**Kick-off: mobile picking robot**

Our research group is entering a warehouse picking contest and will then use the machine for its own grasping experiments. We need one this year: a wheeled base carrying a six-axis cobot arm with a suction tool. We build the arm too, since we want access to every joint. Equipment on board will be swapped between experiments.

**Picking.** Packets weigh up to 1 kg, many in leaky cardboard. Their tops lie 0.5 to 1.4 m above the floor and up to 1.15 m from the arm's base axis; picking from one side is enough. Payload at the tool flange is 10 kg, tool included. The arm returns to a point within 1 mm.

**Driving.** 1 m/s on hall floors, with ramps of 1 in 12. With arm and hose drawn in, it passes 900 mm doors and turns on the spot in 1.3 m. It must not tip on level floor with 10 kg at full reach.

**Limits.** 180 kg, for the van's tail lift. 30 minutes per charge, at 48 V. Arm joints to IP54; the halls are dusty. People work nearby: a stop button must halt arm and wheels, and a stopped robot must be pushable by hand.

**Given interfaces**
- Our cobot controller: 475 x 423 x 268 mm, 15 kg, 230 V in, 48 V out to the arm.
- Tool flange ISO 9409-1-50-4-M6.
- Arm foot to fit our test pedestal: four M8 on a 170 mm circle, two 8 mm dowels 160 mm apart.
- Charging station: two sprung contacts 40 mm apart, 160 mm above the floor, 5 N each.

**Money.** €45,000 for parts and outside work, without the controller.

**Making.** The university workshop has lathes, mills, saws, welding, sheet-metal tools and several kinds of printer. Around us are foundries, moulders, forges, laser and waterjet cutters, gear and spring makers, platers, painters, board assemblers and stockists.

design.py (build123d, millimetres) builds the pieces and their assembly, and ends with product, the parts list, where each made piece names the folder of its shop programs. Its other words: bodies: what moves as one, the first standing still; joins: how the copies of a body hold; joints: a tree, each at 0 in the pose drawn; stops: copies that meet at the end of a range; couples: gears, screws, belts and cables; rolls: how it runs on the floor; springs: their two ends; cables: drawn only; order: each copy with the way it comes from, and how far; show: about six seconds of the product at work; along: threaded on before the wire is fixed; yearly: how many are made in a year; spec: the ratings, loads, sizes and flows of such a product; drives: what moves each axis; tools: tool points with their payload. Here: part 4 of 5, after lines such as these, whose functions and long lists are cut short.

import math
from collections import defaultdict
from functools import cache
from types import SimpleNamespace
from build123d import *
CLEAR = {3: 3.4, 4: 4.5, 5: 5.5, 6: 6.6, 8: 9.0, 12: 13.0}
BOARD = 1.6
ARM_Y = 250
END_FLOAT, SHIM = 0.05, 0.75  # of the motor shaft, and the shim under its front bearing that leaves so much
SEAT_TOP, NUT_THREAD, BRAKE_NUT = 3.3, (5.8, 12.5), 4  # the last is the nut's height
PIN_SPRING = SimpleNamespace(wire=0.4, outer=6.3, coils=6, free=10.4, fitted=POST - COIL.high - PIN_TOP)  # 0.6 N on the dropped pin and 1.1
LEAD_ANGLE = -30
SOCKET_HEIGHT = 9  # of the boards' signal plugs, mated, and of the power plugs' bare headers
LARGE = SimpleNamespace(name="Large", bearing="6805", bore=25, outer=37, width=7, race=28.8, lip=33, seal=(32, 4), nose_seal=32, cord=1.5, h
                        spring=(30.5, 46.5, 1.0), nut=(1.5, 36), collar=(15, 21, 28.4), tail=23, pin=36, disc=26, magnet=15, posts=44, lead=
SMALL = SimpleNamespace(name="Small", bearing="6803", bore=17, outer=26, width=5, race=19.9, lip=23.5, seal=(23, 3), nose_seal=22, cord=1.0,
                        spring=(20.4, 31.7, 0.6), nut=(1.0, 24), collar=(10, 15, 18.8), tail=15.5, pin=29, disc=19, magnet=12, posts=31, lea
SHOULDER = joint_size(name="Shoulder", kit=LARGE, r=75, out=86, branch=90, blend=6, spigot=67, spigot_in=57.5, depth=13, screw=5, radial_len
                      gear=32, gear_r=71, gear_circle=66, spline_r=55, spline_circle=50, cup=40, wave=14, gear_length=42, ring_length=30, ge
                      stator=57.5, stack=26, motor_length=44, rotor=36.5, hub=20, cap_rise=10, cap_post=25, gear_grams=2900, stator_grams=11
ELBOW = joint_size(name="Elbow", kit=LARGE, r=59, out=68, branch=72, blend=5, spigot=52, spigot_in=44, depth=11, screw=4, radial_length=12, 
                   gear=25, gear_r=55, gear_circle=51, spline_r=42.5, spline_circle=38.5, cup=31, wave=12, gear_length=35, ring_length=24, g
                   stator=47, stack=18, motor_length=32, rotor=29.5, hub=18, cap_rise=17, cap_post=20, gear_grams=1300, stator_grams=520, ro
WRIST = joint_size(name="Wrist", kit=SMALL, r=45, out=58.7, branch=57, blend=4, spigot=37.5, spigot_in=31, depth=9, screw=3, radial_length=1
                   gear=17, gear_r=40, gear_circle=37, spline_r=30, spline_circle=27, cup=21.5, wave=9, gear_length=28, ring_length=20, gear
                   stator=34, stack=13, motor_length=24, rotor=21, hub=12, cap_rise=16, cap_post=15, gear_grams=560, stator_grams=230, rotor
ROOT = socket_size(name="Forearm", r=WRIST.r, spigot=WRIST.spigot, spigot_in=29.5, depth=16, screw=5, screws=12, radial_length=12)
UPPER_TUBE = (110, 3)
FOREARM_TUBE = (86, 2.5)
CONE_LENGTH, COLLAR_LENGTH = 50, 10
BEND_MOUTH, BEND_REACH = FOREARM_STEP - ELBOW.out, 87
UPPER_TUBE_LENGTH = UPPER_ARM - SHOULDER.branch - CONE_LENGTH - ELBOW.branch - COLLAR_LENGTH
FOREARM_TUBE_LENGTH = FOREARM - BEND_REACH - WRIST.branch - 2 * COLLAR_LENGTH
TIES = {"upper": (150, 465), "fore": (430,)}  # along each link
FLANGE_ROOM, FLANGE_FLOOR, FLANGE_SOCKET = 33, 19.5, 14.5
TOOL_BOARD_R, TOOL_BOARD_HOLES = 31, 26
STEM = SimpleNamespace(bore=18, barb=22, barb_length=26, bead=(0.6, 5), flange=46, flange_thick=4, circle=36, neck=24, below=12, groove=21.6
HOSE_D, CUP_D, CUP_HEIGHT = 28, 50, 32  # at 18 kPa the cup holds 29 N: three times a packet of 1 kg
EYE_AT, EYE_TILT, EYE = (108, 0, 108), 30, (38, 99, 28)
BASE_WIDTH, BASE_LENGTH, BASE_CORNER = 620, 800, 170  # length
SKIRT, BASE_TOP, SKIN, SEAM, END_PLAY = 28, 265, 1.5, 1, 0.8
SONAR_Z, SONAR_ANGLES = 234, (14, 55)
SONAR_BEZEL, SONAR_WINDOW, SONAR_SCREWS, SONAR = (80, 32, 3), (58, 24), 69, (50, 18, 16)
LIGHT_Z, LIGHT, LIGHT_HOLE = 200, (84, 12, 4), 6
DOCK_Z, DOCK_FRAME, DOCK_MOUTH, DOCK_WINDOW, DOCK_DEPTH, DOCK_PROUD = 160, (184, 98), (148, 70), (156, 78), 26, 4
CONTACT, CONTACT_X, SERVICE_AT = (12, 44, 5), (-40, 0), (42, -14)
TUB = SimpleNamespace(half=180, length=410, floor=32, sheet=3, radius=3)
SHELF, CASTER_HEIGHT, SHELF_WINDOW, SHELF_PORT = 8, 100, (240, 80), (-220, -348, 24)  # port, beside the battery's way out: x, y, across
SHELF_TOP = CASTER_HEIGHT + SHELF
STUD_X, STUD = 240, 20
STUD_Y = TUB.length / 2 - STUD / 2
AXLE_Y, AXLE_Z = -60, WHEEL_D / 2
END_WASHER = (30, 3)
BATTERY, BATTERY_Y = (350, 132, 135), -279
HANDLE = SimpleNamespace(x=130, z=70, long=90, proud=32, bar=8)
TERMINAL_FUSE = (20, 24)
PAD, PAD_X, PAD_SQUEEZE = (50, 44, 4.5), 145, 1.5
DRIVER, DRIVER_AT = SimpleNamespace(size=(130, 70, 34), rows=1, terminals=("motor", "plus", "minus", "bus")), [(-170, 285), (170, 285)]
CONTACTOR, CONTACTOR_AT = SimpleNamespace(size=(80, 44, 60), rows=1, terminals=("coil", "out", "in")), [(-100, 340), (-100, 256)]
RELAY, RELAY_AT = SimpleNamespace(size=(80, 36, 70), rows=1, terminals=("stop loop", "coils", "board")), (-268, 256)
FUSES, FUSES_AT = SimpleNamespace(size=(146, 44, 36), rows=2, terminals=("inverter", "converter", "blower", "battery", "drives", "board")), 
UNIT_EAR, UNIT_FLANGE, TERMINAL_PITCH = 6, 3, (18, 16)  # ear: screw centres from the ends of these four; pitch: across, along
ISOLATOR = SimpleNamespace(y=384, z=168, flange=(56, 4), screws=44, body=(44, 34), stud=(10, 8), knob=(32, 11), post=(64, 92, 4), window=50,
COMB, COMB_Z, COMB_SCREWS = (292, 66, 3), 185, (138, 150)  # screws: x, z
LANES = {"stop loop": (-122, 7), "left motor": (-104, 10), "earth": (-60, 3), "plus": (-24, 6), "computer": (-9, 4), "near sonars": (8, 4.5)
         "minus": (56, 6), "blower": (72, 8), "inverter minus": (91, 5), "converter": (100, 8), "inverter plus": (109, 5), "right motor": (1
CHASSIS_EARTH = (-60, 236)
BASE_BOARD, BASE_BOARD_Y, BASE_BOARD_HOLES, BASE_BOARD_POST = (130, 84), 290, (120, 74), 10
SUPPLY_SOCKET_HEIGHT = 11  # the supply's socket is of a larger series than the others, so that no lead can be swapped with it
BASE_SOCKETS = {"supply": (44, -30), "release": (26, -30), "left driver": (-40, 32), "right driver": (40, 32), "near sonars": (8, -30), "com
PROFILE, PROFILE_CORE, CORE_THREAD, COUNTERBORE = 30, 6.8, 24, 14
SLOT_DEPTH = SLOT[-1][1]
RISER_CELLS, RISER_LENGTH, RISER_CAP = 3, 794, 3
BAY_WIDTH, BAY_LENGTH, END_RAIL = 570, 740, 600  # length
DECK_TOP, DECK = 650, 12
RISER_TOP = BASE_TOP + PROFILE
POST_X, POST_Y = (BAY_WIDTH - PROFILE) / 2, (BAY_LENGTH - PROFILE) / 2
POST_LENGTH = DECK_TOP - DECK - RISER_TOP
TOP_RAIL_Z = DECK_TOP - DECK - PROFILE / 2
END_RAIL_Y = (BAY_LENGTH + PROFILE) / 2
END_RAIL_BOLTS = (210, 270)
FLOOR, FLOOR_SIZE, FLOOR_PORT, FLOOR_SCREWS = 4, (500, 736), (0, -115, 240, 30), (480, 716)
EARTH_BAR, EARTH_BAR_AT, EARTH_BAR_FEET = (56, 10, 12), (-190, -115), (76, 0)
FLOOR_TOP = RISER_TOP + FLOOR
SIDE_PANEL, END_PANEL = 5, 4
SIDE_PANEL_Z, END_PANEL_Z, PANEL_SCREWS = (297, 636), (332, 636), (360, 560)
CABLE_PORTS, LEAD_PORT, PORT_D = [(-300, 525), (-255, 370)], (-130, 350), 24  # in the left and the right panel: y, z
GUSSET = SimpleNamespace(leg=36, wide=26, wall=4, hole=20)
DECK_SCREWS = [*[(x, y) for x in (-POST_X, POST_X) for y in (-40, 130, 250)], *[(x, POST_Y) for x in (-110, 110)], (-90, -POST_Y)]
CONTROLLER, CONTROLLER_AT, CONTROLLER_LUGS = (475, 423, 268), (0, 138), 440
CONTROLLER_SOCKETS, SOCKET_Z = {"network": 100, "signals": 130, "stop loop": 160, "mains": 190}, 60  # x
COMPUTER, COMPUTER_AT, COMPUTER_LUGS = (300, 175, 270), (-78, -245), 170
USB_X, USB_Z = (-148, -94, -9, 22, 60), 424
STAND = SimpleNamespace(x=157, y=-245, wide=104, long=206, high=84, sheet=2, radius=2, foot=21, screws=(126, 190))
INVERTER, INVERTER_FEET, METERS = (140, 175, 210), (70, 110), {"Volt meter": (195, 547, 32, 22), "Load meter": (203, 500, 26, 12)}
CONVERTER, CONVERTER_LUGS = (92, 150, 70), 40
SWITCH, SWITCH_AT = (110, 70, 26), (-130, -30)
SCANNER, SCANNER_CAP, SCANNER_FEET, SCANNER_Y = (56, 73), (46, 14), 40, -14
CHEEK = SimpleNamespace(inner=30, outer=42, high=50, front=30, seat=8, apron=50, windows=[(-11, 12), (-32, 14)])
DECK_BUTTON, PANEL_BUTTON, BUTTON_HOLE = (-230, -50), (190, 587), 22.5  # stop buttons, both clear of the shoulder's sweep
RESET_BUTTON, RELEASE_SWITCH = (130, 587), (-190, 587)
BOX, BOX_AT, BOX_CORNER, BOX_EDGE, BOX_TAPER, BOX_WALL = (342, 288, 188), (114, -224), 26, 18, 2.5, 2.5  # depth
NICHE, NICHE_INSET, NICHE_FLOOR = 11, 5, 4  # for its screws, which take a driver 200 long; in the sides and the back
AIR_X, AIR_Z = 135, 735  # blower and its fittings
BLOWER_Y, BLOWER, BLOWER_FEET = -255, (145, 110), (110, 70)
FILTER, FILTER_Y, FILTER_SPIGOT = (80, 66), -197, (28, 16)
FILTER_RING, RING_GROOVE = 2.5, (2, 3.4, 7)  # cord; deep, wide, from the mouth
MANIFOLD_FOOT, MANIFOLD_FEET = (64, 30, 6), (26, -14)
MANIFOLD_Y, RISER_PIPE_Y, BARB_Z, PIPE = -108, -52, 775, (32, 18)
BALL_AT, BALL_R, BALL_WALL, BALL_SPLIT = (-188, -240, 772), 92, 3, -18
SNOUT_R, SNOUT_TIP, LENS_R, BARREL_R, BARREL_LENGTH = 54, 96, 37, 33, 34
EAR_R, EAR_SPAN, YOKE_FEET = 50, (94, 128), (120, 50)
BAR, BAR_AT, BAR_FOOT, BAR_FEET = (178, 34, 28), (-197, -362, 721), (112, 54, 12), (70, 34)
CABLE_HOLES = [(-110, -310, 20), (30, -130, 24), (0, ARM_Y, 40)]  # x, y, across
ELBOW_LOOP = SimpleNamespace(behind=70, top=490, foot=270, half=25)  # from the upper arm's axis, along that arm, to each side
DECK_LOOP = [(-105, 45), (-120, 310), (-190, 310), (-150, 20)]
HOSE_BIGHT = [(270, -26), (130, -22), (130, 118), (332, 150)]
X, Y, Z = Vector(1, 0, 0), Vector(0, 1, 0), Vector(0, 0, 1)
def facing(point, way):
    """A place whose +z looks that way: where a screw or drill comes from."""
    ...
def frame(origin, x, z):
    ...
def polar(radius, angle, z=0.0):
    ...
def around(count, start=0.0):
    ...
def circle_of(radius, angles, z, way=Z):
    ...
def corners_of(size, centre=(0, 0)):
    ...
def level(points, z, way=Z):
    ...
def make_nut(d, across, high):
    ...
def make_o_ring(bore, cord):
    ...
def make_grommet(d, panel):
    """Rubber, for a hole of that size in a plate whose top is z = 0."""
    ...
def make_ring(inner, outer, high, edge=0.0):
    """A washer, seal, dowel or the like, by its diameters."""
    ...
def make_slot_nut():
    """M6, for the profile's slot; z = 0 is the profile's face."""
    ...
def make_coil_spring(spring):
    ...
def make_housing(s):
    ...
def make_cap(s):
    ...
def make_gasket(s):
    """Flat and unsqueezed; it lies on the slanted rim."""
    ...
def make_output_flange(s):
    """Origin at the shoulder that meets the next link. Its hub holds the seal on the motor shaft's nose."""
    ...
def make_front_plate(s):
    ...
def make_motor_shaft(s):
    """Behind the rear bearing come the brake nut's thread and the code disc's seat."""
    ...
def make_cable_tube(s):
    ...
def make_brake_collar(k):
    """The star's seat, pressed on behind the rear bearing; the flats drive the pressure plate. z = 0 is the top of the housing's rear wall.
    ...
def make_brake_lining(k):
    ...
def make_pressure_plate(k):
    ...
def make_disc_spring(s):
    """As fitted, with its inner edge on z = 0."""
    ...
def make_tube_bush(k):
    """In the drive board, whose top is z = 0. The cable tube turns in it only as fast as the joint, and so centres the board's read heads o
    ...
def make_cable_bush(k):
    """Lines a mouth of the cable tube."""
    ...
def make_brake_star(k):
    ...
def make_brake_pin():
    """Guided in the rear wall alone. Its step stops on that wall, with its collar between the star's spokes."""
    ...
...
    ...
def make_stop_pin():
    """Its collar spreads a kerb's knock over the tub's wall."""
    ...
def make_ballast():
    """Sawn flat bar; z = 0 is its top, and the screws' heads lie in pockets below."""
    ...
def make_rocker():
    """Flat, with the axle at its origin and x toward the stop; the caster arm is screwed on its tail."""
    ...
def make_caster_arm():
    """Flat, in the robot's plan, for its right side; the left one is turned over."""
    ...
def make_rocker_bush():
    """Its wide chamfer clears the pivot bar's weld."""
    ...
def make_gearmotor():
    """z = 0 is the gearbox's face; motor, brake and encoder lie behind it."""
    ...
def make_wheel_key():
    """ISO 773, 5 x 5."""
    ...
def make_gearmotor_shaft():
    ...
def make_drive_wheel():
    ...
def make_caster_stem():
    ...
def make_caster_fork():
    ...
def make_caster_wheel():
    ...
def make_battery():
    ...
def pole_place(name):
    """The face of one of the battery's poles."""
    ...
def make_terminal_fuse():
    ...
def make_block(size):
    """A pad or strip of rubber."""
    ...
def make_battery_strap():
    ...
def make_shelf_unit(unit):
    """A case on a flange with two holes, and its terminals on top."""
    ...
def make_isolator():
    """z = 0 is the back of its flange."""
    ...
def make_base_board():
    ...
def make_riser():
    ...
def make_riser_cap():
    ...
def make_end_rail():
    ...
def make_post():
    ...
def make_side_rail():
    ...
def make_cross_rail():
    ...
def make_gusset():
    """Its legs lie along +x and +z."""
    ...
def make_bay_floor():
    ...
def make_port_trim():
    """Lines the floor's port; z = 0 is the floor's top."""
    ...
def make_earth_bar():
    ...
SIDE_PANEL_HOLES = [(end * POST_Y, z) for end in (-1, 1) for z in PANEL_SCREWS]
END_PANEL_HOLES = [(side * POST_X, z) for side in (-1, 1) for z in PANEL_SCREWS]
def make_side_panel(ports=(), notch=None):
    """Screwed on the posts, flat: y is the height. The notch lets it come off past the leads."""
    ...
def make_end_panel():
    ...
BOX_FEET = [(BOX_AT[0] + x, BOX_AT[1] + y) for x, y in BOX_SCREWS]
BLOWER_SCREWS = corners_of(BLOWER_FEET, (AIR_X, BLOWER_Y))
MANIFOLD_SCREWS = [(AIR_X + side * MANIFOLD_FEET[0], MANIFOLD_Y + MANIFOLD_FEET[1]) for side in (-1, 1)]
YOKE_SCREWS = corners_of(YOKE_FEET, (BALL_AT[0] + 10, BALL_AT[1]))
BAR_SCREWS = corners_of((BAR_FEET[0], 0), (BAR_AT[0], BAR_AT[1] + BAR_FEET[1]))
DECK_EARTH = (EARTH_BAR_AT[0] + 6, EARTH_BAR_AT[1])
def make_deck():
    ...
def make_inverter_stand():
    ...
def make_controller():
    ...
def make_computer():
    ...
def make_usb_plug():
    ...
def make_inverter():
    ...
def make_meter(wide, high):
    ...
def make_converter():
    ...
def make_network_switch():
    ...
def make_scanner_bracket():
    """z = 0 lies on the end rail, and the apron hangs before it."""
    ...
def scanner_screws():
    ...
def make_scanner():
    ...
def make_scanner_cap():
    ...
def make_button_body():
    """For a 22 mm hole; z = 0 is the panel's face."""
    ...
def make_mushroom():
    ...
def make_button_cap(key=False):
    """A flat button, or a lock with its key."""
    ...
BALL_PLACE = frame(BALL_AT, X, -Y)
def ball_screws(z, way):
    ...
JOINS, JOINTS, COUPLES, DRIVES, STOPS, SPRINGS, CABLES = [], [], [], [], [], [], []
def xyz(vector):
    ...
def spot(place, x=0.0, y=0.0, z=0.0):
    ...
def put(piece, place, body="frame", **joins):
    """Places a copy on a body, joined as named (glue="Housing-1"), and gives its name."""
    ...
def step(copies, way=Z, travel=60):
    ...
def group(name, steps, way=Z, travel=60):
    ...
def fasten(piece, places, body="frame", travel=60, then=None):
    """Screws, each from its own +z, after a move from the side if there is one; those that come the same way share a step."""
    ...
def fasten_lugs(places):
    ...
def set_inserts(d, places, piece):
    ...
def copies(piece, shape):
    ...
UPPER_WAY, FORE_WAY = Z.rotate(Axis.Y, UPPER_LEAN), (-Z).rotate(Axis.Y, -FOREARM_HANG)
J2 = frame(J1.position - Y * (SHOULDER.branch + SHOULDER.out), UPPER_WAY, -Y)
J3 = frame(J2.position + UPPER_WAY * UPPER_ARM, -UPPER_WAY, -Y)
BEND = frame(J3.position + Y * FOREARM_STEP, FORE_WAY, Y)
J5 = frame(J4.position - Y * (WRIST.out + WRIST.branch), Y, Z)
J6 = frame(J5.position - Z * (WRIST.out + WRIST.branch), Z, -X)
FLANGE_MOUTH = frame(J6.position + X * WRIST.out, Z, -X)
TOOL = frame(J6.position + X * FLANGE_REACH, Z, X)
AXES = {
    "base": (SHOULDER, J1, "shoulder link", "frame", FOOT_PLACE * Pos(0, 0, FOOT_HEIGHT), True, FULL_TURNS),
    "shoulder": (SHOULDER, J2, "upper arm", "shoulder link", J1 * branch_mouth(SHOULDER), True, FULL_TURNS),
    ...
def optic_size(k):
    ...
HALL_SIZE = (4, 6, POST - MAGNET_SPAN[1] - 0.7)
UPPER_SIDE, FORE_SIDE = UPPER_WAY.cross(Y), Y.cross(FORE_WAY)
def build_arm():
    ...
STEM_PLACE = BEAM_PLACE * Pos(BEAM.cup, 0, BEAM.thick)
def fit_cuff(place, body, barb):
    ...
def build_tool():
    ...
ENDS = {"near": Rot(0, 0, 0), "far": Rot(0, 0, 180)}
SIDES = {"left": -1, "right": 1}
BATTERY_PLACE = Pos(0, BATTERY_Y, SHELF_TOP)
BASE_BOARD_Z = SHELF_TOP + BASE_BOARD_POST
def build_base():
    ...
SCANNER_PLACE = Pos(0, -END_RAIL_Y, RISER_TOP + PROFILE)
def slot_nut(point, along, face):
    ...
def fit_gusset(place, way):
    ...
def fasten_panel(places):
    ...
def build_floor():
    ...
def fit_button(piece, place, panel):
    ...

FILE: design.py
def build_deck():
    under = lambda points: level(points, DECK_TOP - DECK, -Z)
    steps = step(put("Deck", Pos()))
    steps += step([put(f"Grommet {d}", Pos(x, y, DECK_TOP)) for x, y, d in CABLE_HOLES])
    steps += fit_button("Stop button", Pos(*DECK_BUTTON, DECK_TOP), DECK) + fasten_lugs(under([DECK_EARTH]))

    blower, air = put("Blower", Pos(AIR_X, BLOWER_Y, AIR_Z)), Pos(AIR_X, MANIFOLD_Y, AIR_Z)
    can = put("Filter", facing((AIR_X, FILTER_Y, AIR_Z), Y), press=blower)
    manifold = put("Manifold", air)
    ports = [air * facing((side * 20, 6, 0), X * side) for side in (1, -1)]
    fittings = step(manifold) + set_inserts(8, ports, manifold) + fasten("Vent valve", ports[:1]) + fasten("Vacuum sensor", ports[1:])
    fittings += fit_cuff(Pos(AIR_X, RISER_PIPE_Y, BARB_Z), "frame", manifold)
    fittings += step(put("Filter ring", facing((AIR_X, FILTER_Y + FILTER[1] + 1 + RING_GROOVE[2], AIR_Z), Y)), -Y, 20)
    steps += step(blower) + fasten("Button screw M4x18", under(BLOWER_SCREWS)) + step(can, Y) + group("manifold", fittings, Y) + fasten("Button screw M4x12", level(MANIFOLD_SCREWS, DECK_TOP + MANIFOLD_FOOT[2]))
    steps += step(put("White box", Pos(*BOX_AT, DECK_TOP)), Z, 200) + fasten("Button screw M4x10", level(BOX_FEET, DECK_TOP + NICHE_FLOOR))

    lens, front = BALL_PLACE * Pos(0, 0, SNOUT_TIP), put("Ball front", BALL_PLACE)
    barrel = put("Lens barrel", lens, glue=front)
    camera = step(barrel) + step(put("Lens glass", lens * Pos(0, 0, -10), glue=barrel), -Y) + step(put("Camera module", lens * Pos(0, 0, -BARREL_LENGTH)), Y)
    camera += fasten("Button screw M3x8", [lens * place for place in circle_of(24, around(2), -BARREL_LENGTH - 3, -Z)])
    unit = step(front) + set_inserts(6, [BALL_PLACE * facing(X * side * EAR_SPAN[0], X * side) for side in SIDES.values()], front)
    unit += step(put("Arc window", BALL_PLACE, glue=front), -Y) + group("lens", camera, -Y, 100) + step(put("Ball back", BALL_PLACE), Y)
    unit += fasten("Tapping screw 4.2x16", [BALL_PLACE * place for place in ball_screws(BALL_SPLIT - 4, -Z)])
    ears = [Pos(BALL_AT) * facing(X * side * (EAR_SPAN[0] + 8), X * side) for side in SIDES.values()]
    yoke = step(put("Yoke", Pos(BALL_AT))) + set_inserts(4, level(YOKE_SCREWS, DECK_TOP, -Z), "Yoke-1") + group("ball", unit, Z, 160) + fasten("Washer M6", ears) + fasten("Cap screw M6x20", [ear * Pos(0, 0, 1.6) for ear in ears])
    steps += group("round unit", yoke) + fasten("Button screw M4x20", under(YOKE_SCREWS))
    return steps + step(put("Depth sensor", Pos(*BAR_AT[:2], DECK_TOP)), -Y) + fasten("Button screw M4x18", under(BAR_SCREWS))


def build_bay():
    steps, top = [], DECK_TOP - DECK
    for name, side in SIDES.items():
        riser = put("Riser", frame((side * STUD_X, 0, BASE_TOP + PROFILE / 2), X * side, Y * -side))
        posts = [put("Post", frame((side * POST_X, end * POST_Y, RISER_TOP + POST_LENGTH / 2), X * end, Z)) for end in (-1, 1)]
        wall = step(riser) + step(posts) + fasten("Cap screw M8x40", level([(side * POST_X, end * POST_Y) for end in (-1, 1)], BASE_TOP + SLOT_DEPTH, -Z))
        wall += step([slot_nut((side * POST_X, BAY_LENGTH / 2, z), Z, Y) for z in PANEL_SCREWS], Z, POST_LENGTH)
        wall += step([slot_nut((side * BAY_WIDTH / 2, y, z), Z, X * side) for y, z in SIDE_PANEL_HOLES], Z, POST_LENGTH)
        rail = step(put("Side rail", facing((side * POST_X, 0, TOP_RAIL_Z), Y))) + step([slot_nut((x, y, top), Y, Z) for x, y in DECK_SCREWS if x == side * POST_X], Y, 420)
        wall += group(name + " top rail", rail)
        for end in (-1, 1):
            wall += fasten("Cap screw M8x40", [facing((side * POST_X, end * (BAY_LENGTH / 2 - SLOT_DEPTH), TOP_RAIL_Z), Y * end)])
            wall += step(slot_nut((side * FLOOR_SCREWS[0] / 2, end * FLOOR_SCREWS[1] / 2, RISER_TOP), Y, Z), Y * end, 60)
            wall += step([slot_nut((side * x, end * END_RAIL_Y, RISER_TOP), Y, Z) for x in END_RAIL_BOLTS], Y * end, 40)
            wall += step(put("Riser cap", frame((side * STUD_X, end * RISER_LENGTH / 2, BASE_TOP + PROFILE / 2), X, Y * end), glue=riser), Y * end, 20)
            wall += step(slot_nut((side * (POST_X - PROFILE / 2), end * POST_Y, top - PROFILE - GUSSET.hole), Z, X * -side), Z, 70)
        steps += [{"group": name + " wall", "steps": wall}]
    steps += step(["@left wall", "@right wall"])
    steps += fasten("Cap screw M8x40", level(corners_of((2 * STUD_X, 2 * STUD_Y)), RISER_TOP - SLOT_DEPTH))
    steps += group("equipment", build_floor(), Y, BAY_LENGTH + 60) + fasten("Button screw M6x12", level(corners_of(FLOOR_SCREWS), FLOOR_TOP))

    for name, end in (("near", -1), ("far", 1)):
        rail = step(put("End rail", frame((0, end * END_RAIL_Y, RISER_TOP + PROFILE / 2), Y, X)))
        if end < 0:
            rail += step([slot_nut(spot(SCANNER_PLACE, side * (CHEEK.outer + GUSSET.hole)), X, Z) for side in SIDES.values()], X, 400)
        bolts = [(side * x, end * END_RAIL_Y) for side in SIDES.values() for x in END_RAIL_BOLTS]
        steps += group(name + " end rail", rail, Y * end) + step([put("Washer M6", place) for place in level(bolts, RISER_TOP + PROFILE - SLOT_DEPTH)])
        steps += fasten("Cap screw M6x30", level(bolts, RISER_TOP + PROFILE - SLOT_DEPTH + 1.6))
        nuts = [slot_nut((x, y, top), X, Z) for x, y in DECK_SCREWS if y == end * POST_Y]
        nuts += [slot_nut((side * (POST_X - PROFILE / 2 - GUSSET.hole), end * POST_Y, top - PROFILE), X, -Z) for side in SIDES.values()]
        steps += group(name + " cross rail", step(put("Cross rail", facing((0, end * POST_Y, TOP_RAIL_Z), X))) + step(nuts, X, BAY_WIDTH))
        for side in SIDES.values():
            steps += fit_gusset(frame((side * (POST_X - PROFILE / 2), end * POST_Y, top - PROFILE), X * -side, -Z), Y * end)

    seat = SCANNER_PLACE * Pos(0, 0, CHEEK.seat)
    bracket = put("Scanner bracket", SCANNER_PLACE)
    scanner = step(bracket) + set_inserts(6, [SCANNER_PLACE * facing((side * CHEEK.outer, 0, GUSSET.hole), X * side) for side in SIDES.values()], bracket)
    scanner += step([put("Scanner", seat), put("Scanner cap", seat * Pos(0, SCANNER_Y, SCANNER[1]))])
    steps += group("scanner", scanner + fasten("Cap screw M3x10", [SCANNER_PLACE * place for place in level(scanner_screws(), 4, -Z)]), -Y)
    for side in SIDES.values():
        steps += fit_gusset(frame(spot(SCANNER_PLACE, side * CHEEK.outer), X * side, Z), -Y)

    face = frame((0, BAY_LENGTH / 2 + END_PANEL, 0), -X, Y)
    panel = step(put("End panel", frame(face.position, X, -Y)))
    for piece, (x, z) in (("Stop button", PANEL_BUTTON), ("Reset button", RESET_BUTTON), ("Release switch", RELEASE_SWITCH)):
        panel += fit_button(piece, frame((x, face.position.Y, z), X, Y), END_PANEL)
    steps += group("end panel", panel, Y) + fasten_panel([facing((x, face.position.Y, z), Y) for x, z in END_PANEL_HOLES])
    steps += group("deck", build_deck()) + fasten("Sunk screw M6x20", level(DECK_SCREWS, DECK_TOP), travel=25)
    for piece, side in zip(("Left panel", "Right panel"), SIDES.values()):
        steps += step(put(piece, frame((side * (BAY_WIDTH + SIDE_PANEL) / 2 - SIDE_PANEL / 2, 0, 0), Y, X)), X * side)
        steps += fasten_panel([facing((side * (BAY_WIDTH / 2 + SIDE_PANEL), y, z), X * side) for y, z in SIDE_PANEL_HOLES])
    return steps


ORDER = build_base() + build_bay() + build_arm() + build_tool()


# ================================================================ Cables and hose
# Rails. Single wires: 6 across is 10 mm2, 5 is 6 mm2, 4.5 is 4 mm2 and 4 is 2.5 mm2. Two-core cables: 8 across is 2 x 1.5 mm2, and 4 is 2 x 0.5 mm2
#   48 V, 60 A, 10 mm2: 20 Ah LiFePO4 pack with its own management > fuse on its plus pole > main switch > fuse block, and back from its minus bar
#   Charging, 10 A, 2.5 mm2: the dock's two contacts or the service socket > the pack's fused charge port, whose diode keeps the contacts dead
#   48 V drive, 30 A fuse, 6 mm2: fuse block > two contactors in series > 4 mm2 to and from each wheel driver (15 A peak, soft start) > motor, encoder and brake, in one hybrid cable
#   230 V, 1 kW: 30 A fuse, 6 mm2 > inverter with its residual current breaker > arm controller. Earth bar > inverter, controller, deck and chassis, one wire each
#   48 V arm, 20 A peak: controller > each joint's drive board in turn > tool board > 12 V, 0.5 A at the tool socket
#   12 V: 10 A fuse, 1.5 mm2 > converter > 20 A fuse, 4 mm2 > computer; 2 A fuses > network switch and scanner;   5 V: computer's USB > the three cameras; the scanner talks over USB too
#   48 V, 2 A fuse > base board > safety relay, release switch, and 12 V, 0.5 A for sonars and light strips; RS-485 joins it to the sonars, the drivers and a USB lead of the computer
#   48 V: 15 A fuse, 1.5 mm2 > blower;   24 V: controller's I/O > blower's speed input, vent valve and vacuum sensor. To let go, the blower is braked and the valve opened
# Each joint: three phases from its board to its stator; both encoder heads and the brake's solenoid are soldered to that board; an RS-485 pair joins the boards
# Stop loop: two channels run from the safety relay through both buttons, and two more from the arm controller's safety input. The relay's instant contact makes the drivers brake,
#   and a second later it drops both contactors. It closes them again only on the reset button, and only if both mirror contacts show them open
# Release switch: its key opens the stop loop and feeds both wheel brakes, so that the robot can be pushed. With a flat pack it is fed by the hand charger
def cable(d, finish, corners, radius=None):
    """Through the corners, which are rounded; a corner is a point on the frame, or (body, point)."""
    corners = [(corner[0], Vector(corner[1])) if isinstance(corner[0], str) else ("frame", Vector(corner)) for corner in map(tuple, corners)]
    legs = [b[1] - a[1] for a, b in zip(corners, corners[1:])]
    halves = [0, *[math.tan(math.radians(a.get_angle(b)) / 2) for a, b in zip(legs, legs[1:])], 0]
    through = [(*corners[0], legs[0])]
    for k, (body, point) in enumerate(corners[1:-1], 1):
        fits = min(legs[k - 1].length / (halves[k - 1] + halves[k] + 1e-9), legs[k].length / (halves[k] + halves[k + 1] + 1e-9))
        back = halves[k] * min(radius or 5 * d, fits)
        through += [(body, point - legs[k - 1].normalized() * back, legs[k - 1]), (body, point + legs[k].normalized() * back, legs[k])]
    through.append((*corners[-1], legs[-1]))
    through = [one for k, one in enumerate(through) if k == len(through) - 1 or (through[k + 1][1] - one[1]).length > 0.6]
    CABLES.append({"d": d, "finish": finish, "through": [[body, xyz(point), xyz(way.normalized())] for body, point, way in through]})


RED, BLACK, GREY, BLUE = "#b4281e plastic", "black rubber", "grey plastic", "#2a46b8 plastic"
ARM_WIRES = [(RED, 1, "power", 2.5), (BLACK, 0, "power", -2.5), (GREY, -1, "bus", 0)]  # finish, lane, socket, pin


def lane(s, number):
    return 1.45 * s.kit.wire * number


def plug_top(s, socket):
    return s.board_top + (SOCKET_HEIGHT if socket == "bus" else s.kit.plug)


def through_plug(s, socket, x, y):
    """From the top of a mated plug, down to its header."""
    return [(x, y, z) for z in sorted({plug_top(s, socket), s.board_top + SOCKET_HEIGHT}, reverse=True)]


def branch_way(name, number, socket, pin):
    """From the branch's mouth, through the window and round the board's flat, to its plug."""
    s, at, link = AXES[name][:3]
    k, y, bend = s.kit, lane(s, number), 3.2 * s.kit.wire
    x_plug, y_plug = board_sockets(k)["branch " + socket]
    plug, side = plug_top(s, socket), x_plug + 2 * bend
    points = [(s.branch + 4, y, 0), (s.branch - bend, y, 0), (s.branch - bend, y, s.deck + 9), (side, y_plug + pin, s.deck + 23), (side, y_plug + pin, plug + bend), (x_plug, y_plug + pin, plug + bend)]
    return [(link, spot(at, *point)) for point in points + through_plug(s, socket, x_plug, y_plug + pin)]


def shaft_way(name, number, socket, pin):
    """From its plug, into the hollow shaft."""
    s, at, link = AXES[name][:3]
    x_plug, y_plug = board_sockets(s.kit)["shaft " + socket]
    y, crest = lane(s, number), plug_top(s, socket) + 3.2 * s.kit.wire
    points = through_plug(s, socket, x_plug, y_plug + pin)[::-1] + [(x_plug, y_plug + pin, crest), (0, y, crest), (0, y, s.deck)]
    return [(link, spot(at, *point)) for point in points]


def twist(a, b, d, number):
    """Half way between two points of a straight run, a quarter turn aside."""
    return [(a[0], (a[1] + b[1]) / 2 + (Y if abs((b[1] - a[1]).normalized().Y) < 0.9 else X) * 1.45 * d * number)]


def lay_arm_wires():
    for finish, *wire in ARM_WIRES:
        number, socket, pin = wire
        cable(LARGE.wire, finish, shaft_way("base", *wire) + [(lane(SHOULDER, number), ARM_Y, FLOOR_TOP + CONTROLLER[2] + 18)])
        for giver, taker in (("shoulder", "base"), ("wrist 1", "wrist 2"), ("wrist 2", "wrist 3")):
            cable(AXES[giver][0].kit.wire, finish, shaft_way(giver, *wire) + branch_way(taker, *wire))
        low, high = branch_way("shoulder", *wire), branch_way("elbow", *wire)
        cable(LARGE.wire, finish, low[::-1] + twist(low[0], high[0], LARGE.wire, number) + high)
        cable(SMALL.wire, finish, shaft_way("elbow", *wire) + [("forearm", spot(BEND, 0, -lane(WRIST, number), z)) for z in (-BEND_MOUTH, 0)] + branch_way("wrist 1", *wire))
        plug = ("tool", spot(FLANGE_MOUTH, 0, {"power": 4, "bus": -5.5}[socket] + 0.8 * pin, BOARD + SOCKET_HEIGHT - FLANGE_FLOOR))
        cable(SMALL.wire, finish, shaft_way("wrist 3", *wire) + [("tool", spot(FLANGE_MOUTH, 0, lane(WRIST, number), -3)), plug])
    cable(3, GREY, [("tool", spot(FLANGE_MOUTH, x, 0, -FLANGE_SOCKET)) for x in (WRIST.r - 8.5, TOOL_BOARD_R - 5)])
    for s, at, link, *_ in AXES.values():
        k, lead = s.kit, polar(s.kit.lead[0], LEAD_ANGLE)
        x_plug, bend, plug = board_sockets(k)["motor"][0], 3.2 * k.phase, plug_top(s, "motor")
        for finish, phase in ((RED, -1), (GREY, 0), (BLACK, 1)):
            y, y_plug, side = lead.Y + 1.05 * phase * k.phase, lead.Y + 3.5 * phase, x_plug + 2 * bend
            points = [(lead.X, y, s.ceiling - 1), (lead.X, y, s.deck + 5), (side, y_plug, s.deck + 19)]
            if k is LARGE:  # its plug lies flat
                points += [(side, y_plug, s.board_top + 4), (x_plug + 2, y_plug, s.board_top + 4)]
            else:
                points += [(side, y_plug, plug + bend), (x_plug, y_plug, plug + bend), *through_plug(s, "motor", x_plug, y_plug)]
            cable(k.phase, finish, [(link, spot(at, *point)) for point in points])


def terminal(unit, centre, name, row=0.0):
    """Where a unit has two rows, -1 is minus and 1 is plus; a cable with both cores ends between them."""
    across, along = TERMINAL_PITCH
    return (centre[0] + row * across / 2, centre[1] + along * (unit.terminals.index(name) - (len(unit.terminals) - 1) / 2), SHELF_TOP + unit.size[2])


def over(start, end, z):
    """Up from one terminal, across at that height, and down to the other."""
    return [start, (*start[:2], z), (*end[:2], z), end]


def through_comb(name, start=None):
    """From a terminal on the board shelf, through its eye in the comb, into the tub."""
    x = LANES[name][0]
    lead = [start, (*start[:2], COMB_Z)] if start else []
    return lead + [(x, TUB.length / 2 + 28, COMB_Z)] * (not start or start[0] != x) + [(x, TUB.length / 2 - 45, COMB_Z)]


def to_bay(name, start, x, z, row=0):
    """On from the comb, through the port in the bay's floor, up to that height."""
    y = FLOOR_PORT[1] + 8 * row
    return through_comb(name, start) + [(x, y, COMB_Z + 35), (x, y, z)]


def to_pole(name, reach=0):
    """With a loop of slack, so that the battery can be drawn out."""
    x, y, z = spot(BATTERY_PLACE * pole_place(name), z=reach)
    return [(x, 120, COMB_Z), (x, 120, 55), (x, 40, 55), (x, 40, z), (x, y, z)]


def usb_tip(number, end=1):
    return (USB_X[number], COMPUTER_AT[1] - COMPUTER[1] / 2 - 11, USB_Z + 13 * end)


def base_plug(name):
    return (BASE_SOCKETS[name][0], BASE_BOARD_Y + BASE_SOCKETS[name][1], BASE_BOARD_Z + BOARD + (SUPPLY_SOCKET_HEIGHT if name == "supply" else SOCKET_HEIGHT))


def fuse(name, row=0):
    return terminal(FUSES, FUSES_AT, name, row)


def beside(point, dy):
    """One of two wires on a terminal."""
    return (point[0], point[1] + dy, point[2])

def lay_base_cables():
    first, second = [lambda name, at=at: terminal(CONTACTOR, at, name) for at in CONTACTOR_AT]
    relay = lambda name: terminal(RELAY, RELAY_AT, name)
    pole = lambda side, out=0: (side * ISOLATOR.stud[0], ISOLATOR.y - ISOLATOR.body[1] - ISOLATOR.stud[1] - out, ISOLATOR.z)
    cable(6, RED, [pole(-1), pole(-1, 40), *through_comb("plus"), *to_pole("plus", TERMINAL_FUSE[1])])
    cable(6, RED, [pole(1), pole(1, 40), (*fuse("battery", 1)[:2], 215), fuse("battery", 1)], 20)
    cable(6, BLACK, through_comb("minus", fuse("battery", -1)) + to_pole("minus"))
    cable(5, RED, over(fuse("drives", 1), first("in"), 228))
    cable(5, RED, over(first("out"), second("in"), 212))
    for contactor, dy in ((first, 2.5), (second, -2.5)):
        cable(4, BLUE, over(beside(relay("coils"), dy), contactor("coil"), 198))
    for (name, side), centre, heights in zip(SIDES.items(), DRIVER_AT, ((208, 186, 236), (220, 204, 244))):
        driver, rocker = lambda name: terminal(DRIVER, centre, name), name + " rocker"
        cable(4.5, RED, over(beside(second("out"), -2.5 * side), driver("plus"), heights[0]))
        cable(4.5, BLACK, over(beside(fuse("drives", -1), -2.5 * side), driver("minus"), heights[1]))
        cable(5, GREY, over(base_plug(name + " driver"), driver("bus"), heights[2]))
        x = LANES[name + " motor"][0]
        cable(10, BLACK, through_comb(name + " motor", driver("motor")) + [(rocker, (x, AXLE_Y, COMB_Z - 10)), (rocker, (x, AXLE_Y, AXLE_Z + 30))], 32)
    cable(4, BLACK, over(base_plug("supply"), fuse("board"), 160))
    cable(4, BLUE, over(base_plug("safety relay"), relay("board"), 228))

    port_x, port_y, under = *SHELF_PORT[:2], CASTER_HEIGHT - 20
    back, front = -BASE_LENGTH / 2 + DOCK_DEPTH + 6, BATTERY_Y - BATTERY[1] / 2 - 4
    through_port = lambda dx, dy, z, x: [(port_x + dx, port_y + dy, SHELF_TOP + 14), (port_x + dx, port_y + dy, z), (x, port_y + dy, z), (x, AXLE_Y - 45, z)]
    for x, side, name, finish in zip(CONTACT_X, (1, -1), ("charge plus", "charge minus"), (RED, BLACK)):
        (pole_x, pole_y, pole_z), y = spot(BATTERY_PLACE * pole_place(name)), front - 4 + 2.5 * (side - 1)
        way = [(x, back, DOCK_Z + 14), (x, y + 3, DOCK_Z + 14), (x - 50, y, SHELF_TOP + 14), *through_port(4, 3 * side, under, pole_x)]
        cable(4, finish, way + [(pole_x, AXLE_Y - 45, pole_z), (pole_x, pole_y, pole_z)], 14)
        lead = (SERVICE_AT[0] - 3 * side, -BASE_LENGTH / 2 + DOCK_DEPTH + 16, DOCK_Z + SERVICE_AT[1] - 2 * side)
        cable(2.5, finish, [lead, (lead[0], front, lead[2]), (x, front + side, DOCK_Z - 14), (x, back, DOCK_Z - 14)], 8)

    for end, turn in ENDS.items():
        behind = lambda angle, depth, x=0.0, z=SONAR_Z: spot(turn * on_skin(angle, z), x, 0, -depth)
        row, rear = sorted(SONARS), SONAR[2] + 1
        for a, b in zip(row, row[1:]):
            cable(4.5, GREY, [behind(a, rear, 12), behind(a, rear + 16, 12), behind(b, rear + 16, -12), behind(b, rear, -12)])
        for angle in LIGHTS:
            for finish, x in ((RED, -1.2), (BLACK, 1.2)):
                cable(1.6, finish, [behind(angle, rear, x), behind(angle, rear + 14, x), behind(angle, rear + 14, x, LIGHT_Z), behind(angle, LIGHT[2] - 1, x, LIGHT_Z)])
        start = base_plug(end + " sonars")
        if end == "near":
            way = through_comb("near sonars", start) + [(start[0], AXLE_Y - 45, COMB_Z), *through_port(-4, -3, under - 5, start[0])[:0:-1], (port_x - 4, port_y - 3, 205), (-HANDLE.x, -BASE_LENGTH / 2 + 14, 205)]
        else:
            way = [start, (*start[:2], 205)]
        cable(4.5, GREY, [*way, behind(0, rear + 30), behind(0, rear)])


def lay_bay_cables():
    roof = FLOOR_TOP + CONTROLLER[2]
    gap, inverter_back, computer_back = FLOOR_PORT[1], STAND.y + INVERTER[1] / 2, COMPUTER_AT[1] + COMPUTER[1] / 2
    face, converter_back = CONTROLLER_AT[1] - CONTROLLER[1] / 2, STAND.y + CONVERTER[1] / 2
    into = lambda name, dx=0: [(CONTROLLER_SOCKETS[name] + dx, face - 8 - out, FLOOR_TOP + SOCKET_Z) for out in (25, 0)]
    for name, finish, row, x, z in (("inverter minus", BLACK, -1, 48, 500), ("inverter plus", RED, 1, 72, 470)):
        cable(5, finish, to_bay(name, fuse("inverter", row), x, z, 1) + [(110, gap + 8, z), (110, inverter_back, z)])
    cable(8, BLACK, to_bay("converter", fuse("converter"), 60, 330, -1) + [(150, gap - 8, 330), (150, converter_back, 330)], 26)
    cable(6, BLACK, [(CONTROLLER_SOCKETS["mains"], inverter_back, 440), (*into("mains")[0][:2], 440), *into("mains")])
    cable(8, BLACK, to_bay("blower", fuse("blower"), 30, 540) + [(33, -130, 600), (33, -130, 690), (40, -230, 700), (AIR_X - 62, -230, 700)], 26)
    cable(3, GREY, [*into("signals")[::-1], (*into("signals")[0][:2], 560), (25, gap + 12, 590), (25, -130, 615), (25, -130, 705), (36, -220, 714), (AIR_X - 68, -220, 714)])
    earth, bar = "#8fb31e plastic", lambda number, z=FLOOR_TOP + EARTH_BAR[2]: (DECK_EARTH[0] + 12 * number, DECK_EARTH[1], z)
    cable(3, earth, to_bay("earth", (*CHASSIS_EARTH, SHELF_TOP + 3), -72, 335, 1) + [bar(1, 335), bar(1)])
    cable(3, earth, [bar(0), bar(0, DECK_TOP - DECK - 3)])
    cable(3, earth, [bar(-1), bar(-1, 345), (bar(-1)[0], gap - 24, 400), (105, gap - 24, 410), (105, inverter_back, 410)])
    cable(3, earth, [bar(-2), bar(-2, 345), (bar(-2)[0], face, 345)])
    front, plug_y = STAND.y - CONVERTER[1] / 2, COMPUTER_AT[1] - COMPUTER[1] / 2
    for shift in (0, 6):
        y = front - 38 - shift
        cable(4.5, GREY, [(185 - 2 * shift, front, 345), (185 - 2 * shift, y, 345), (200 - 2 * shift, y, 395 - shift), (100, y, 400 - shift), (40 + 2 * shift, y, 335), (40 + 2 * shift, plug_y, 335)])
    cable(4, GREY, [(140, front, 315), (140, front - 36, 315), (50, front - 38, 315), (0, front - 25, 350), (0, -END_RAIL_Y + SCANNER_Y + SCANNER[0] / 2, 350)])
    cable(4, GREY, [(175, converter_back, 335), (175, gap - 8, 335), (175, gap - 8, roof + 34), (-50, gap + 60, roof + 34), (-50, SWITCH_AT[1], roof + 13), (SWITCH_AT[0] + SWITCH[0] / 2, SWITCH_AT[1], roof + 13)])
    jack = lambda number: (SWITCH_AT[0] + 18 * (number - 2), SWITCH_AT[1] - SWITCH[1] / 2 + 3, roof + 13)
    cable(5, BLUE, [jack(4), (jack(4)[0], face - 18, roof + 13), (jack(4)[0], face - 18, 420), (into("network")[0][0], face - 18, 420), *into("network")])
    cable(5, BLUE, [jack(3), (jack(3)[0], gap, roof + 13), (jack(3)[0], gap, 480), (jack(3)[0], computer_back, 480)])
    cable(4, BLACK, [usb_tip(4, -1), (*usb_tip(4)[:2], 372), (14, usb_tip(4)[1], 362), (14, -END_RAIL_Y + SCANNER_Y + SCANNER[0] / 2, 362)])
    cable(4, BLACK, to_bay("computer", base_plug("computer"), -30, roof + 14) + [(USB_X[3], plug_y + 40, roof + 14), (*usb_tip(3)[:2], roof + 14), usb_tip(3)])

    yellow, run, (deck_x, deck_y), neck = "#d8b400 plastic", DECK_TOP - 36, DECK_BUTTON, 9.5
    behind = lambda at, dx=0.0, out=0: (at[0] + dx, BAY_LENGTH / 2 + END_PANEL - 46 - out, at[1])
    relay = terminal(RELAY, RELAY_AT, "stop loop")
    cable(7, yellow, [relay, (*relay[:2], 202), *to_bay("stop loop", None, -105, 350, -1), (deck_x, gap - 10, 470), (deck_x, gap - 10, run), (deck_x, deck_y - neck, run)], 24)
    cable(7, yellow, [(deck_x, deck_y + neck, run), (deck_x, 60, run), behind(PANEL_BUTTON, -4, 180), behind(PANEL_BUTTON, -4)])
    cable(7, yellow, [behind(PANEL_BUTTON, 4), behind(PANEL_BUTTON, 4, 340), (*into("stop loop")[0][:2], PANEL_BUTTON[1]), *into("stop loop")], 24)
    for a, b in ((RELEASE_SWITCH, RESET_BUTTON), (RESET_BUTTON, PANEL_BUTTON)):
        cable(5, yellow, [behind(a, neck, -10), behind(b, -neck, -10)])
    cable(4, BLUE, to_bay("release", base_plug("release"), -10, RELEASE_SWITCH[1]) + [(-10, 60, RELEASE_SWITCH[1]), behind(RELEASE_SWITCH, 0, 70), behind(RELEASE_SWITCH)])
    # The vent valve's and the vacuum sensor's leads leave by the white box's slot and hang down the right side
    for side, reach, d, finish, row in ((1, 55, 1.8, RED, 1), (1, 55, 1.8, BLACK, 0), (-1, 50, 3, GREY, -1)):
        end, y, z, outside, low = AIR_X + side * reach, MANIFOLD_Y + 6 + 3 * row, 690 + 6 * row, BAY_WIDTH / 2 + 22 + 6 * row, LEAD_PORT[1] + 4 * row
        hanging = [(outside, -62 + 3 * row, z - 30), (outside, -90, 560), (outside - 10 * row, -110, 470), (outside + 14, LEAD_PORT[0], 400), (outside, LEAD_PORT[0], low)]
        cable(d, finish, [(end, y, AIR_Z), (end + 18 * side, y, AIR_Z), (end + 18 * side, y + 6, z), (AIR_X + 9 * side, y + 8, z), (AIR_X + 9 * side, -62 + 3 * row, z), *hanging,
                          (CONTROLLER_SOCKETS["signals"] + 4 * row, LEAD_PORT[0] - 4, low), *into("signals", 4 * row)], 30)


def lay_outer_cables():
    hole_x, hole_y, _ = CABLE_HOLES[0]
    up_front = lambda number, dx: [usb_tip(number), (*usb_tip(number)[:2], 520), (hole_x + dx, usb_tip(0)[1] + 4, 582), (hole_x + dx, hole_y, 606), (hole_x + dx, hole_y, DECK_TOP + 10)]
    cable(4, BLACK, up_front(1, 3) + [(-72, -325, 672), (-82, -350, BAR_AT[2]), (BAR_AT[0] + BAR[0] / 2, BAR_AT[1], BAR_AT[2])], 30)
    back = BALL_AT[1] + BALL_R
    cable(4, BLACK, up_front(0, -3) + [(-78, -290, 668), (-78, -170, 662), (BALL_AT[0], back + 50, 690), (BALL_AT[0], back + 40, BALL_AT[2]), (BALL_AT[0], BALL_AT[1] - SNOUT_TIP + BARREL_LENGTH + 42, BALL_AT[2])], 25)

    (upper_y, upper_z), (lower_y, lower_z) = CABLE_PORTS
    case_side, outside = COMPUTER_AT[0] - COMPUTER[0] / 2, -BAY_WIDTH / 2
    cable(8, BLACK, [(case_side, upper_y - 4, upper_z), (outside - 40, upper_y - 4, upper_z), (outside - 95, upper_y - 4, 600), (outside - 60, upper_y + 10, 660), (outside - 20, upper_y + 30, 612), (outside - 115, upper_y + 40, 570),
                     (outside - 105, lower_y, 425), (outside - 25, lower_y, lower_z), (case_side, lower_y, lower_z)], 90)

    upper = lambda along, out=0.0: ("upper arm", J2.position + UPPER_WAY * along + UPPER_SIDE * (UPPER_TUBE[0] / 2 + 3.2 + out))
    fore = lambda along, out=0.0: ("forearm", BEND.position + FORE_WAY * along + FORE_SIDE * (FOREARM_TUBE[0] / 2 + 3.2 + out))
    loop = lambda along, side: ("upper arm", J2.position + UPPER_WAY * along + UPPER_SIDE * side * ELBOW_LOOP.half + Y * ELBOW_LOOP.behind)
    on_deck = lambda points, d: [(x, y, DECK_TOP + d / 2 + 2) for x, y in points]
    eye = TOOL * EYE_PLACE
    cable(6, BLACK, [("tool", spot(eye, 0, EYE[1] / 2)), ("tool", spot(eye, 0, EYE[1] / 2 + 25)), ("tool", spot(TOOL, 10, 62, 60)), ("tool", spot(TOOL, -55, 56, 10)), ("wrist 2 link", spot(J6, -100, -56, -30)),
                     ("wrist 2 link", spot(J6, -40, -58, 42)), ("wrist 1 link", spot(J5, -30, 58, -30)), ("wrist 1 link", spot(J5, 50, 72, 20)), fore(465, 8), fore(445), fore(TIES["fore"][0] - 15), fore(220, 2),
                     ("forearm", J3.position + Vector(-20, 100, -150)), loop(ELBOW_LOOP.foot, -1), loop(ELBOW_LOOP.foot, 1), loop(ELBOW_LOOP.top, 1),
                     upper(520, 30), upper(485), upper(TIES["upper"][1] - 15), upper(310, 8), upper(TIES["upper"][0] + 15), upper(TIES["upper"][0] - 12), upper(85, 24), upper(0, 32),
                     *on_deck(DECK_LOOP, 6), (-85, -150, 662), (-68, -200, 660), (-68, -285, 684), (hole_x, hole_y + 4, 690), (hole_x, hole_y + 4, 600), (USB_X[2], hole_y - 20, 586), (USB_X[2], usb_tip(0)[1] - 2, 560), usb_tip(2)], 45)

    # 22 bore suction hose: it rises behind the white box, sags to a taped sleeve, passes behind the wrist and arches into the cup.
    # While it and the camera's cable are fitted, the controller keeps the arm within their slack
    cream, cup = "#e8dfb8 plastic", spot(STEM_PLACE, z=STEM.flange_thick + STEM.barb_length)
    sleeve = [Vector(368, 270, 532), Vector(456, 325, 517)]
    cable(HOSE_D, cream, [(AIR_X, RISER_PIPE_Y, BARB_Z + STEM.barb_length), (AIR_X - 3, RISER_PIPE_Y, 830), (100, RISER_PIPE_Y, 968), (225, RISER_PIPE_Y + 4, 968), (268, -40, 790), *on_deck(HOSE_BIGHT, HOSE_D), sleeve[0] * 1.35 - sleeve[1] * 0.35, sleeve[0]], 70)
    cable(HOSE_D + 16, "#c9b48a plastic", sleeve)
    cable(HOSE_D, cream, [sleeve[1], sleeve[1] * 2 - sleeve[0], ("wrist 2 link", (560, 160, 680)), ("tool", spot(TOOL, -8, -62, 60)), ("tool", spot(TOOL * CLIP_RING, z=-45)), ("tool", spot(TOOL * CLIP_RING, z=25)),
                          ("tool", cup + Vector(-60, 0, 72)), ("tool", cup + Vector(0, 0, 45)), ("tool", cup)], 110)


lay_arm_wires()
lay_base_cables()
lay_bay_cables()
lay_outer_cables()

if __name__ == "__main__":
    assembly = Compound(children=[
        *copies("Shoulder housing", make_housing(SHOULDER)),  # Shoulder housing
        *copies("Shoulder cap", make_cap(SHOULDER)),  # Shoulder cap
        *copies("Shoulder cap gasket", make_gasket(SHOULDER)),  # Shoulder cap gasket
        *copies("Shoulder output flange", make_output_flange(SHOULDER)),  # Shoulder output flange
        *copies("Shoulder front plate", make_front_plate(SHOULDER)),  # Shoulder front plate
        *copies("Shoulder motor shaft", make_motor_shaft(SHOULDER)),  # Shoulder motor shaft
        *copies("Shoulder cable tube", make_cable_tube(SHOULDER)),  # Shoulder cable tube
        *copies("Shoulder glide ring", make_glide_ring(SHOULDER)),  # Shoulder glide ring
        *copies("Shoulder band", make_band(SHOULDER)),  # Shoulder band
        *copies("Shoulder tube end", make_tube_end(SHOULDER, UPPER_TUBE, CONE_LENGTH)),  # Shoulder tube end
        *copies("Shoulder gear ring", make_gear_ring(SHOULDER)),  # Shoulder gear ring
        *copies("Shoulder gear output", make_gear_output(SHOULDER)),  # Shoulder gear output
        *copies("Shoulder wave generator", make_wave_generator(SHOULDER)),  # Shoulder wave generator
        *copies("Shoulder back O-ring", make_o_ring(SHOULDER.rings[0], SHOULDER.kit.cord)),  # Shoulder back O-ring
        *copies("Shoulder face O-ring", make_o_ring(SHOULDER.rings[1], SHOULDER.kit.cord)),  # Shoulder face O-ring
        *copies("Shoulder disc spring", make_disc_spring(SHOULDER)),  # Shoulder disc spring
        *copies("Shoulder stator", make_stator(SHOULDER)),  # Shoulder stator
        *copies("Shoulder rotor", make_rotor(SHOULDER)),  # Shoulder rotor
        *copies("Elbow housing", make_housing(ELBOW)),  # Elbow housing
        *copies("Elbow cap", make_cap(ELBOW)),  # Elbow cap
        *copies("Elbow cap gasket", make_gasket(ELBOW)),  # Elbow cap gasket
        *copies("Elbow output flange", make_output_flange(ELBOW)),  # Elbow output flange
        *copies("Elbow front plate", make_front_plate(ELBOW)),  # Elbow front plate
        *copies("Elbow motor shaft", make_motor_shaft(ELBOW)),  # Elbow motor shaft
        *copies("Elbow cable tube", make_cable_tube(ELBOW)),  # Elbow cable tube
        *copies("Elbow glide ring", make_glide_ring(ELBOW)),  # Elbow glide ring
        *copies("Elbow band", make_band(ELBOW)),  # Elbow band
        *copies("Elbow tube end", make_tube_end(ELBOW, UPPER_TUBE, COLLAR_LENGTH)),  # Elbow tube end
        *copies("Elbow gear ring", make_gear_ring(ELBOW)),  # Elbow gear ring
        *copies("Elbow gear output", make_gear_output(ELBOW)),  # Elbow gear output
        *copies("Elbow wave generator", make_wave_generator(ELBOW)),  # Elbow wave generator
        *copies("Elbow back O-ring", make_o_ring(ELBOW.rings[0], ELBOW.kit.cord)),  # Elbow back O-ring
        *copies("Elbow face O-ring", make_o_ring(ELBOW.rings[1], ELBOW.kit.cord)),  # Elbow face O-ring
        *copies("Elbow disc spring", make_disc_spring(ELBOW)),  # Elbow disc spring
        *copies("Elbow stator", make_stator(ELBOW)),  # Elbow stator
        *copies("Elbow rotor", make_rotor(ELBOW)),  # Elbow rotor
        *copies("Wrist housing", make_housing(WRIST)),  # Wrist housing
        *copies("Wrist cap", make_cap(WRIST)),  # Wrist cap
        *copies("Wrist cap gasket", make_gasket(WRIST)),  # Wrist cap gasket
        *copies("Wrist output flange", make_output_flange(WRIST)),  # Wrist output flange
        *copies("Wrist front plate", make_front_plate(WRIST)),  # Wrist front plate
        *copies("Wrist motor shaft", make_motor_shaft(WRIST)),  # Wrist motor shaft
        *copies("Wrist cable tube", make_cable_tube(WRIST)),  # Wrist cable tube
        *copies("Wrist glide ring", make_glide_ring(WRIST)),  # Wrist glide ring
        *copies("Wrist band", make_band(WRIST)),  # Wrist band
        *copies("Wrist tube end", make_tube_end(WRIST, FOREARM_TUBE, COLLAR_LENGTH)),  # Wrist tube end
        *copies("Wrist gear ring", make_gear_ring(WRIST)),  # Wrist gear ring
        *copies("Wrist gear output", make_gear_output(WRIST)),  # Wrist gear output
        *copies("Wrist wave generator", make_wave_generator(WRIST)),  # Wrist wave generator
        *copies("Wrist back O-ring", make_o_ring(WRIST.rings[0], WRIST.kit.cord)),  # Wrist back O-ring
        *copies("Wrist face O-ring", make_o_ring(WRIST.rings[1], WRIST.kit.cord)),  # Wrist face O-ring
        *copies("Wrist disc spring", make_disc_spring(WRIST)),  # Wrist disc spring
        *copies("Wrist stator", make_stator(WRIST)),  # Wrist stator
        *copies("Wrist rotor", make_rotor(WRIST)),  # Wrist rotor
        *copies("Large brake collar", make_brake_collar(LARGE)),  # Large brake collar
        *copies("Large brake star", make_brake_star(LARGE)),  # Large brake star
        *copies("Large pressure plate", make_pressure_plate(LARGE)),  # Large pressure plate
        *copies("Large brake lining", make_brake_lining(LARGE)),  # Large brake lining
        *copies("Large drive board", make_drive_board(LARGE)),  # Large drive board
        *copies("Bearing 6805 inner ring", make_inner_ring(LARGE)),  # Bearing 6805 inner ring
        *copies("Bearing 6805 outer ring", make_outer_ring(LARGE)),  # Bearing 6805 outer ring
        *copies("Large shaft seal", make_ring(LARGE.bore, LARGE.seal[0], LARGE.seal[1], 0.3)),  # Large shaft seal
        *copies("Large nose seal", make_nose_seal(LARGE)),  # Large nose seal
        *copies("Large bearing shim", make_ring(LARGE.seal[0] - 1, LARGE.outer - 0.2, SHIM)),  # Large bearing shim
        *copies("Large brake nut", make_nut(LARGE.bore, LARGE.nut[1], BRAKE_NUT)),  # Large brake nut
        *copies("Large tube bush", make_tube_bush(LARGE)),  # Large tube bush
        *copies("Large cable bush", make_cable_bush(LARGE)),  # Large cable bush
        *copies("Large code disc", make_code_disc(LARGE)),  # Large code disc
        *copies("Large magnet ring", make_magnet_ring(LARGE)),  # Large magnet ring
        *copies("Large optical head", make_read_head(optic_size(LARGE))),  # Large optical head
        *copies("Small brake collar", make_brake_collar(SMALL)),  # Small brake collar
        *copies("Small brake star", make_brake_star(SMALL)),  # Small brake star
        *copies("Small pressure plate", make_pressure_plate(SMALL)),  # Small pressure plate
        *copies("Small brake lining", make_brake_lining(SMALL)),  # Small brake lining
        *copies("Small drive board", make_drive_board(SMALL)),  # Small drive board
        *copies("Bearing 6803 inner ring", make_inner_ring(SMALL)),  # Bearing 6803 inner ring
        *copies("Bearing 6803 outer ring", make_outer_ring(SMALL)),  # Bearing 6803 outer ring
        *copies("Small shaft seal", make_ring(SMALL.bore, SMALL.seal[0], SMALL.seal[1], 0.3)),  # Small shaft seal
        *copies("Small nose seal", make_nose_seal(SMALL)),  # Small nose seal
        *copies("Small bearing shim", make_ring(SMALL.seal[0] - 1, SMALL.outer - 0.2, SHIM)),  # Small bearing shim
        *copies("Small brake nut", make_nut(SMALL.bore, SMALL.nut[1], BRAKE_NUT)),  # Small brake nut
        *copies("Small tube bush", make_tube_bush(SMALL)),  # Small tube bush
        *copies("Small cable bush", make_cable_bush(SMALL)),  # Small cable bush
        *copies("Small code disc", make_code_disc(SMALL)),  # Small code disc
        *copies("Small magnet ring", make_magnet_ring(SMALL)),  # Small magnet ring
        *copies("Small optical head", make_read_head(optic_size(SMALL))),  # Small optical head
        *copies("Magnetic head", make_read_head(HALL_SIZE)),  # Magnetic head
        *copies("Brake solenoid", make_solenoid()),  # Brake solenoid
        *copies("Solenoid plunger", make_plunger()),  # Solenoid plunger
        *copies("Release screw", make_release_screw()),  # Release screw
        *copies("Brake pin", make_brake_pin()),  # Brake pin
        *copies("Brake spring", make_coil_spring(PIN_SPRING)),  # Brake spring
        *copies("Arm foot", make_foot()),  # Arm foot
        *copies("Upper tube", make_tube(UPPER_TUBE, UPPER_TUBE_LENGTH)),  # Upper tube
        *copies("Forearm tube", make_tube(FOREARM_TUBE, FOREARM_TUBE_LENGTH)),  # Forearm tube
        *copies("Forearm tube end", make_tube_end(ROOT, FOREARM_TUBE, COLLAR_LENGTH)),  # Forearm tube end
        *copies("Forearm band", make_band(ROOT)),  # Forearm band
        *copies("Forearm elbow", make_forearm_elbow()),  # Forearm elbow
        *copies("Tool flange", make_tool_flange()),  # Tool flange
        *copies("Tool board", make_tool_board()),  # Tool board
        *copies("Tool socket", make_tool_socket()),  # Tool socket
        *copies("Upper cable tie", make_cable_tie(UPPER_TUBE[0])),  # Upper cable tie
        *copies("Forearm cable tie", make_cable_tie(FOREARM_TUBE[0])),  # Forearm cable tie
        *copies("Tool adapter", make_tool_adapter()),  # Tool adapter
        *copies("Tool beam", make_tool_beam()),  # Tool beam
        *copies("Suction stem", make_suction_stem()),  # Suction stem
        *copies("Hose clip", make_hose_clip()),  # Hose clip
        *copies("Camera bracket", make_camera_bracket()),  # Camera bracket
        *copies("Suction cup", make_suction_cup()),  # Suction cup
        *copies("Hose cuff", make_hose_cuff()),  # Hose cuff
        *copies("Worm clip", make_worm_clip()),  # Worm clip
        *copies("Tool camera", make_tool_camera()),  # Tool camera
        *copies("Tub", make_tub()),  # Tub
        *copies("Bulkhead", make_bulkhead(False)),  # Bulkhead
        *copies("Battery bulkhead", make_bulkhead(True)),  # Battery bulkhead
        *copies("Battery shelf", make_battery_shelf()),  # Battery shelf
        *copies("Board shelf", make_board_shelf()),  # Board shelf
        *copies("Shelf rib", make_shelf_rib()),  # Shelf rib
        *copies("Switch post", make_switch_post()),  # Switch post
        *copies("Chassis stud", make_chassis_stud()),  # Chassis stud
        *copies("Pivot bar", make_pivot_bar()),  # Pivot bar
        *copies("Stop pin", make_stop_pin()),  # Stop pin
        *copies("Ballast", make_ballast()),  # Ballast
        *copies("Top plate", make_top_plate()),  # Top plate
        *copies("Dock shell", make_shell(True)),  # Dock shell
        *copies("Front shell", make_shell(False)),  # Front shell
        *copies("Flat sonar bezel", make_sonar_bezel(False)),  # Flat sonar bezel
        *copies("Corner sonar bezel", make_sonar_bezel(True)),  # Corner sonar bezel
        *copies("Dock frame", make_dock_frame()),  # Dock frame
        *copies("Dock plate", make_dock_plate()),  # Dock plate
        *copies("Dock contact", make_dock_contact()),  # Dock contact
        *copies("Rocker", make_rocker()),  # Rocker
        *copies("Rocker bush", make_rocker_bush()),  # Rocker bush
        *copies("Caster arm", make_caster_arm()),  # Caster arm
        *copies("End washer", make_ring(CLEAR[6], *END_WASHER)),  # End washer
        *copies("Battery strap", make_battery_strap()),  # Battery strap
        *copies("Cable comb", make_cable_comb()),  # Cable comb
        *copies("Base board", make_base_board()),  # Base board
        *copies("Sonar", make_sonar()),  # Sonar
        *copies("Light strip", make_light_strip()),  # Light strip
        *copies("Service socket", make_service_socket()),  # Service socket
        *copies("Wheel gearmotor", make_gearmotor()),  # Wheel gearmotor
        *copies("Wheel gearmotor shaft", make_gearmotor_shaft()),  # Wheel gearmotor shaft
        *copies("Wheel key", make_wheel_key()),  # Wheel key
        *copies("Drive wheel", make_drive_wheel()),  # Drive wheel
        *copies("Caster stem", make_caster_stem()),  # Caster stem
        *copies("Caster fork", make_caster_fork()),  # Caster fork
        *copies("Caster wheel", make_caster_wheel()),  # Caster wheel
        *copies("Battery", make_battery()),  # Battery
        *copies("Main fuse", make_terminal_fuse()),  # Main fuse
        *copies("Battery pad", make_block(PAD)),  # Battery pad
        *copies("Shelf grommet", make_grommet(SHELF_PORT[2], SHELF)),  # Shelf grommet
        *copies("Wheel driver", make_shelf_unit(DRIVER)),  # Wheel driver
        *copies("Contactor", make_shelf_unit(CONTACTOR)),  # Contactor
        *copies("Safety relay", make_shelf_unit(RELAY)),  # Safety relay
        *copies("Fuse block", make_shelf_unit(FUSES)),  # Fuse block
        *copies("Riser", make_riser()),  # Riser
        *copies("End rail", make_end_rail()),  # End rail
        *copies("Post", make_post()),  # Post
        *copies("Side rail", make_side_rail()),  # Side rail
        *copies("Cross rail", make_cross_rail()),  # Cross rail
        *copies("Riser cap", make_riser_cap()),  # Riser cap
        *copies("Bay floor", make_bay_floor()),  # Bay floor

        *copies("Right panel", make_side_panel(notch=LEAD_PORT)),  # Right panel
        *copies("Left panel", make_side_panel(CABLE_PORTS)),  # Left panel
        *copies("End panel", make_end_panel()),  # End panel
        *copies("Inverter stand", make_inverter_stand()),  # Inverter stand
        *copies("Scanner bracket", make_scanner_bracket()),  # Scanner bracket
        *copies("Deck", make_deck()),  # Deck
        *copies("Port trim", make_port_trim()),  # Port trim
        *copies("Earth bar", make_earth_bar()),  # Earth bar
        *copies("Gusset", make_gusset()),  # Gusset
        *copies("Slot nut", make_slot_nut()),  # Slot nut
        *copies("Arm controller", make_controller()),  # Arm controller
        *copies("Computer", make_computer()),  # Computer
        *copies("Inverter", make_inverter()),  # Inverter
        *copies("Converter", make_converter()),  # Converter
        *copies("Volt meter", make_meter(*METERS["Volt meter"][2:])),  # Volt meter
        *copies("Load meter", make_meter(*METERS["Load meter"][2:])),  # Load meter
        *copies("USB plug", make_usb_plug()),  # USB plug
        *copies("Network switch", make_network_switch()),  # Network switch
        *copies("Scanner", make_scanner()),  # Scanner
        *copies("Scanner cap", make_scanner_cap()),  # Scanner cap
        *copies("Stop button", make_button_body()),  # Stop button
        *copies("Stop button head", make_mushroom()),  # Stop button head
        *copies("Reset button", make_button_body()),  # Reset button
        *copies("Reset button head", make_button_cap()),  # Reset button head
        *copies("Release switch", make_button_body()),  # Release switch
        *copies("Release switch head", make_button_cap(key=True)),  # Release switch head
        *copies("Main switch", make_isolator()),  # Main switch
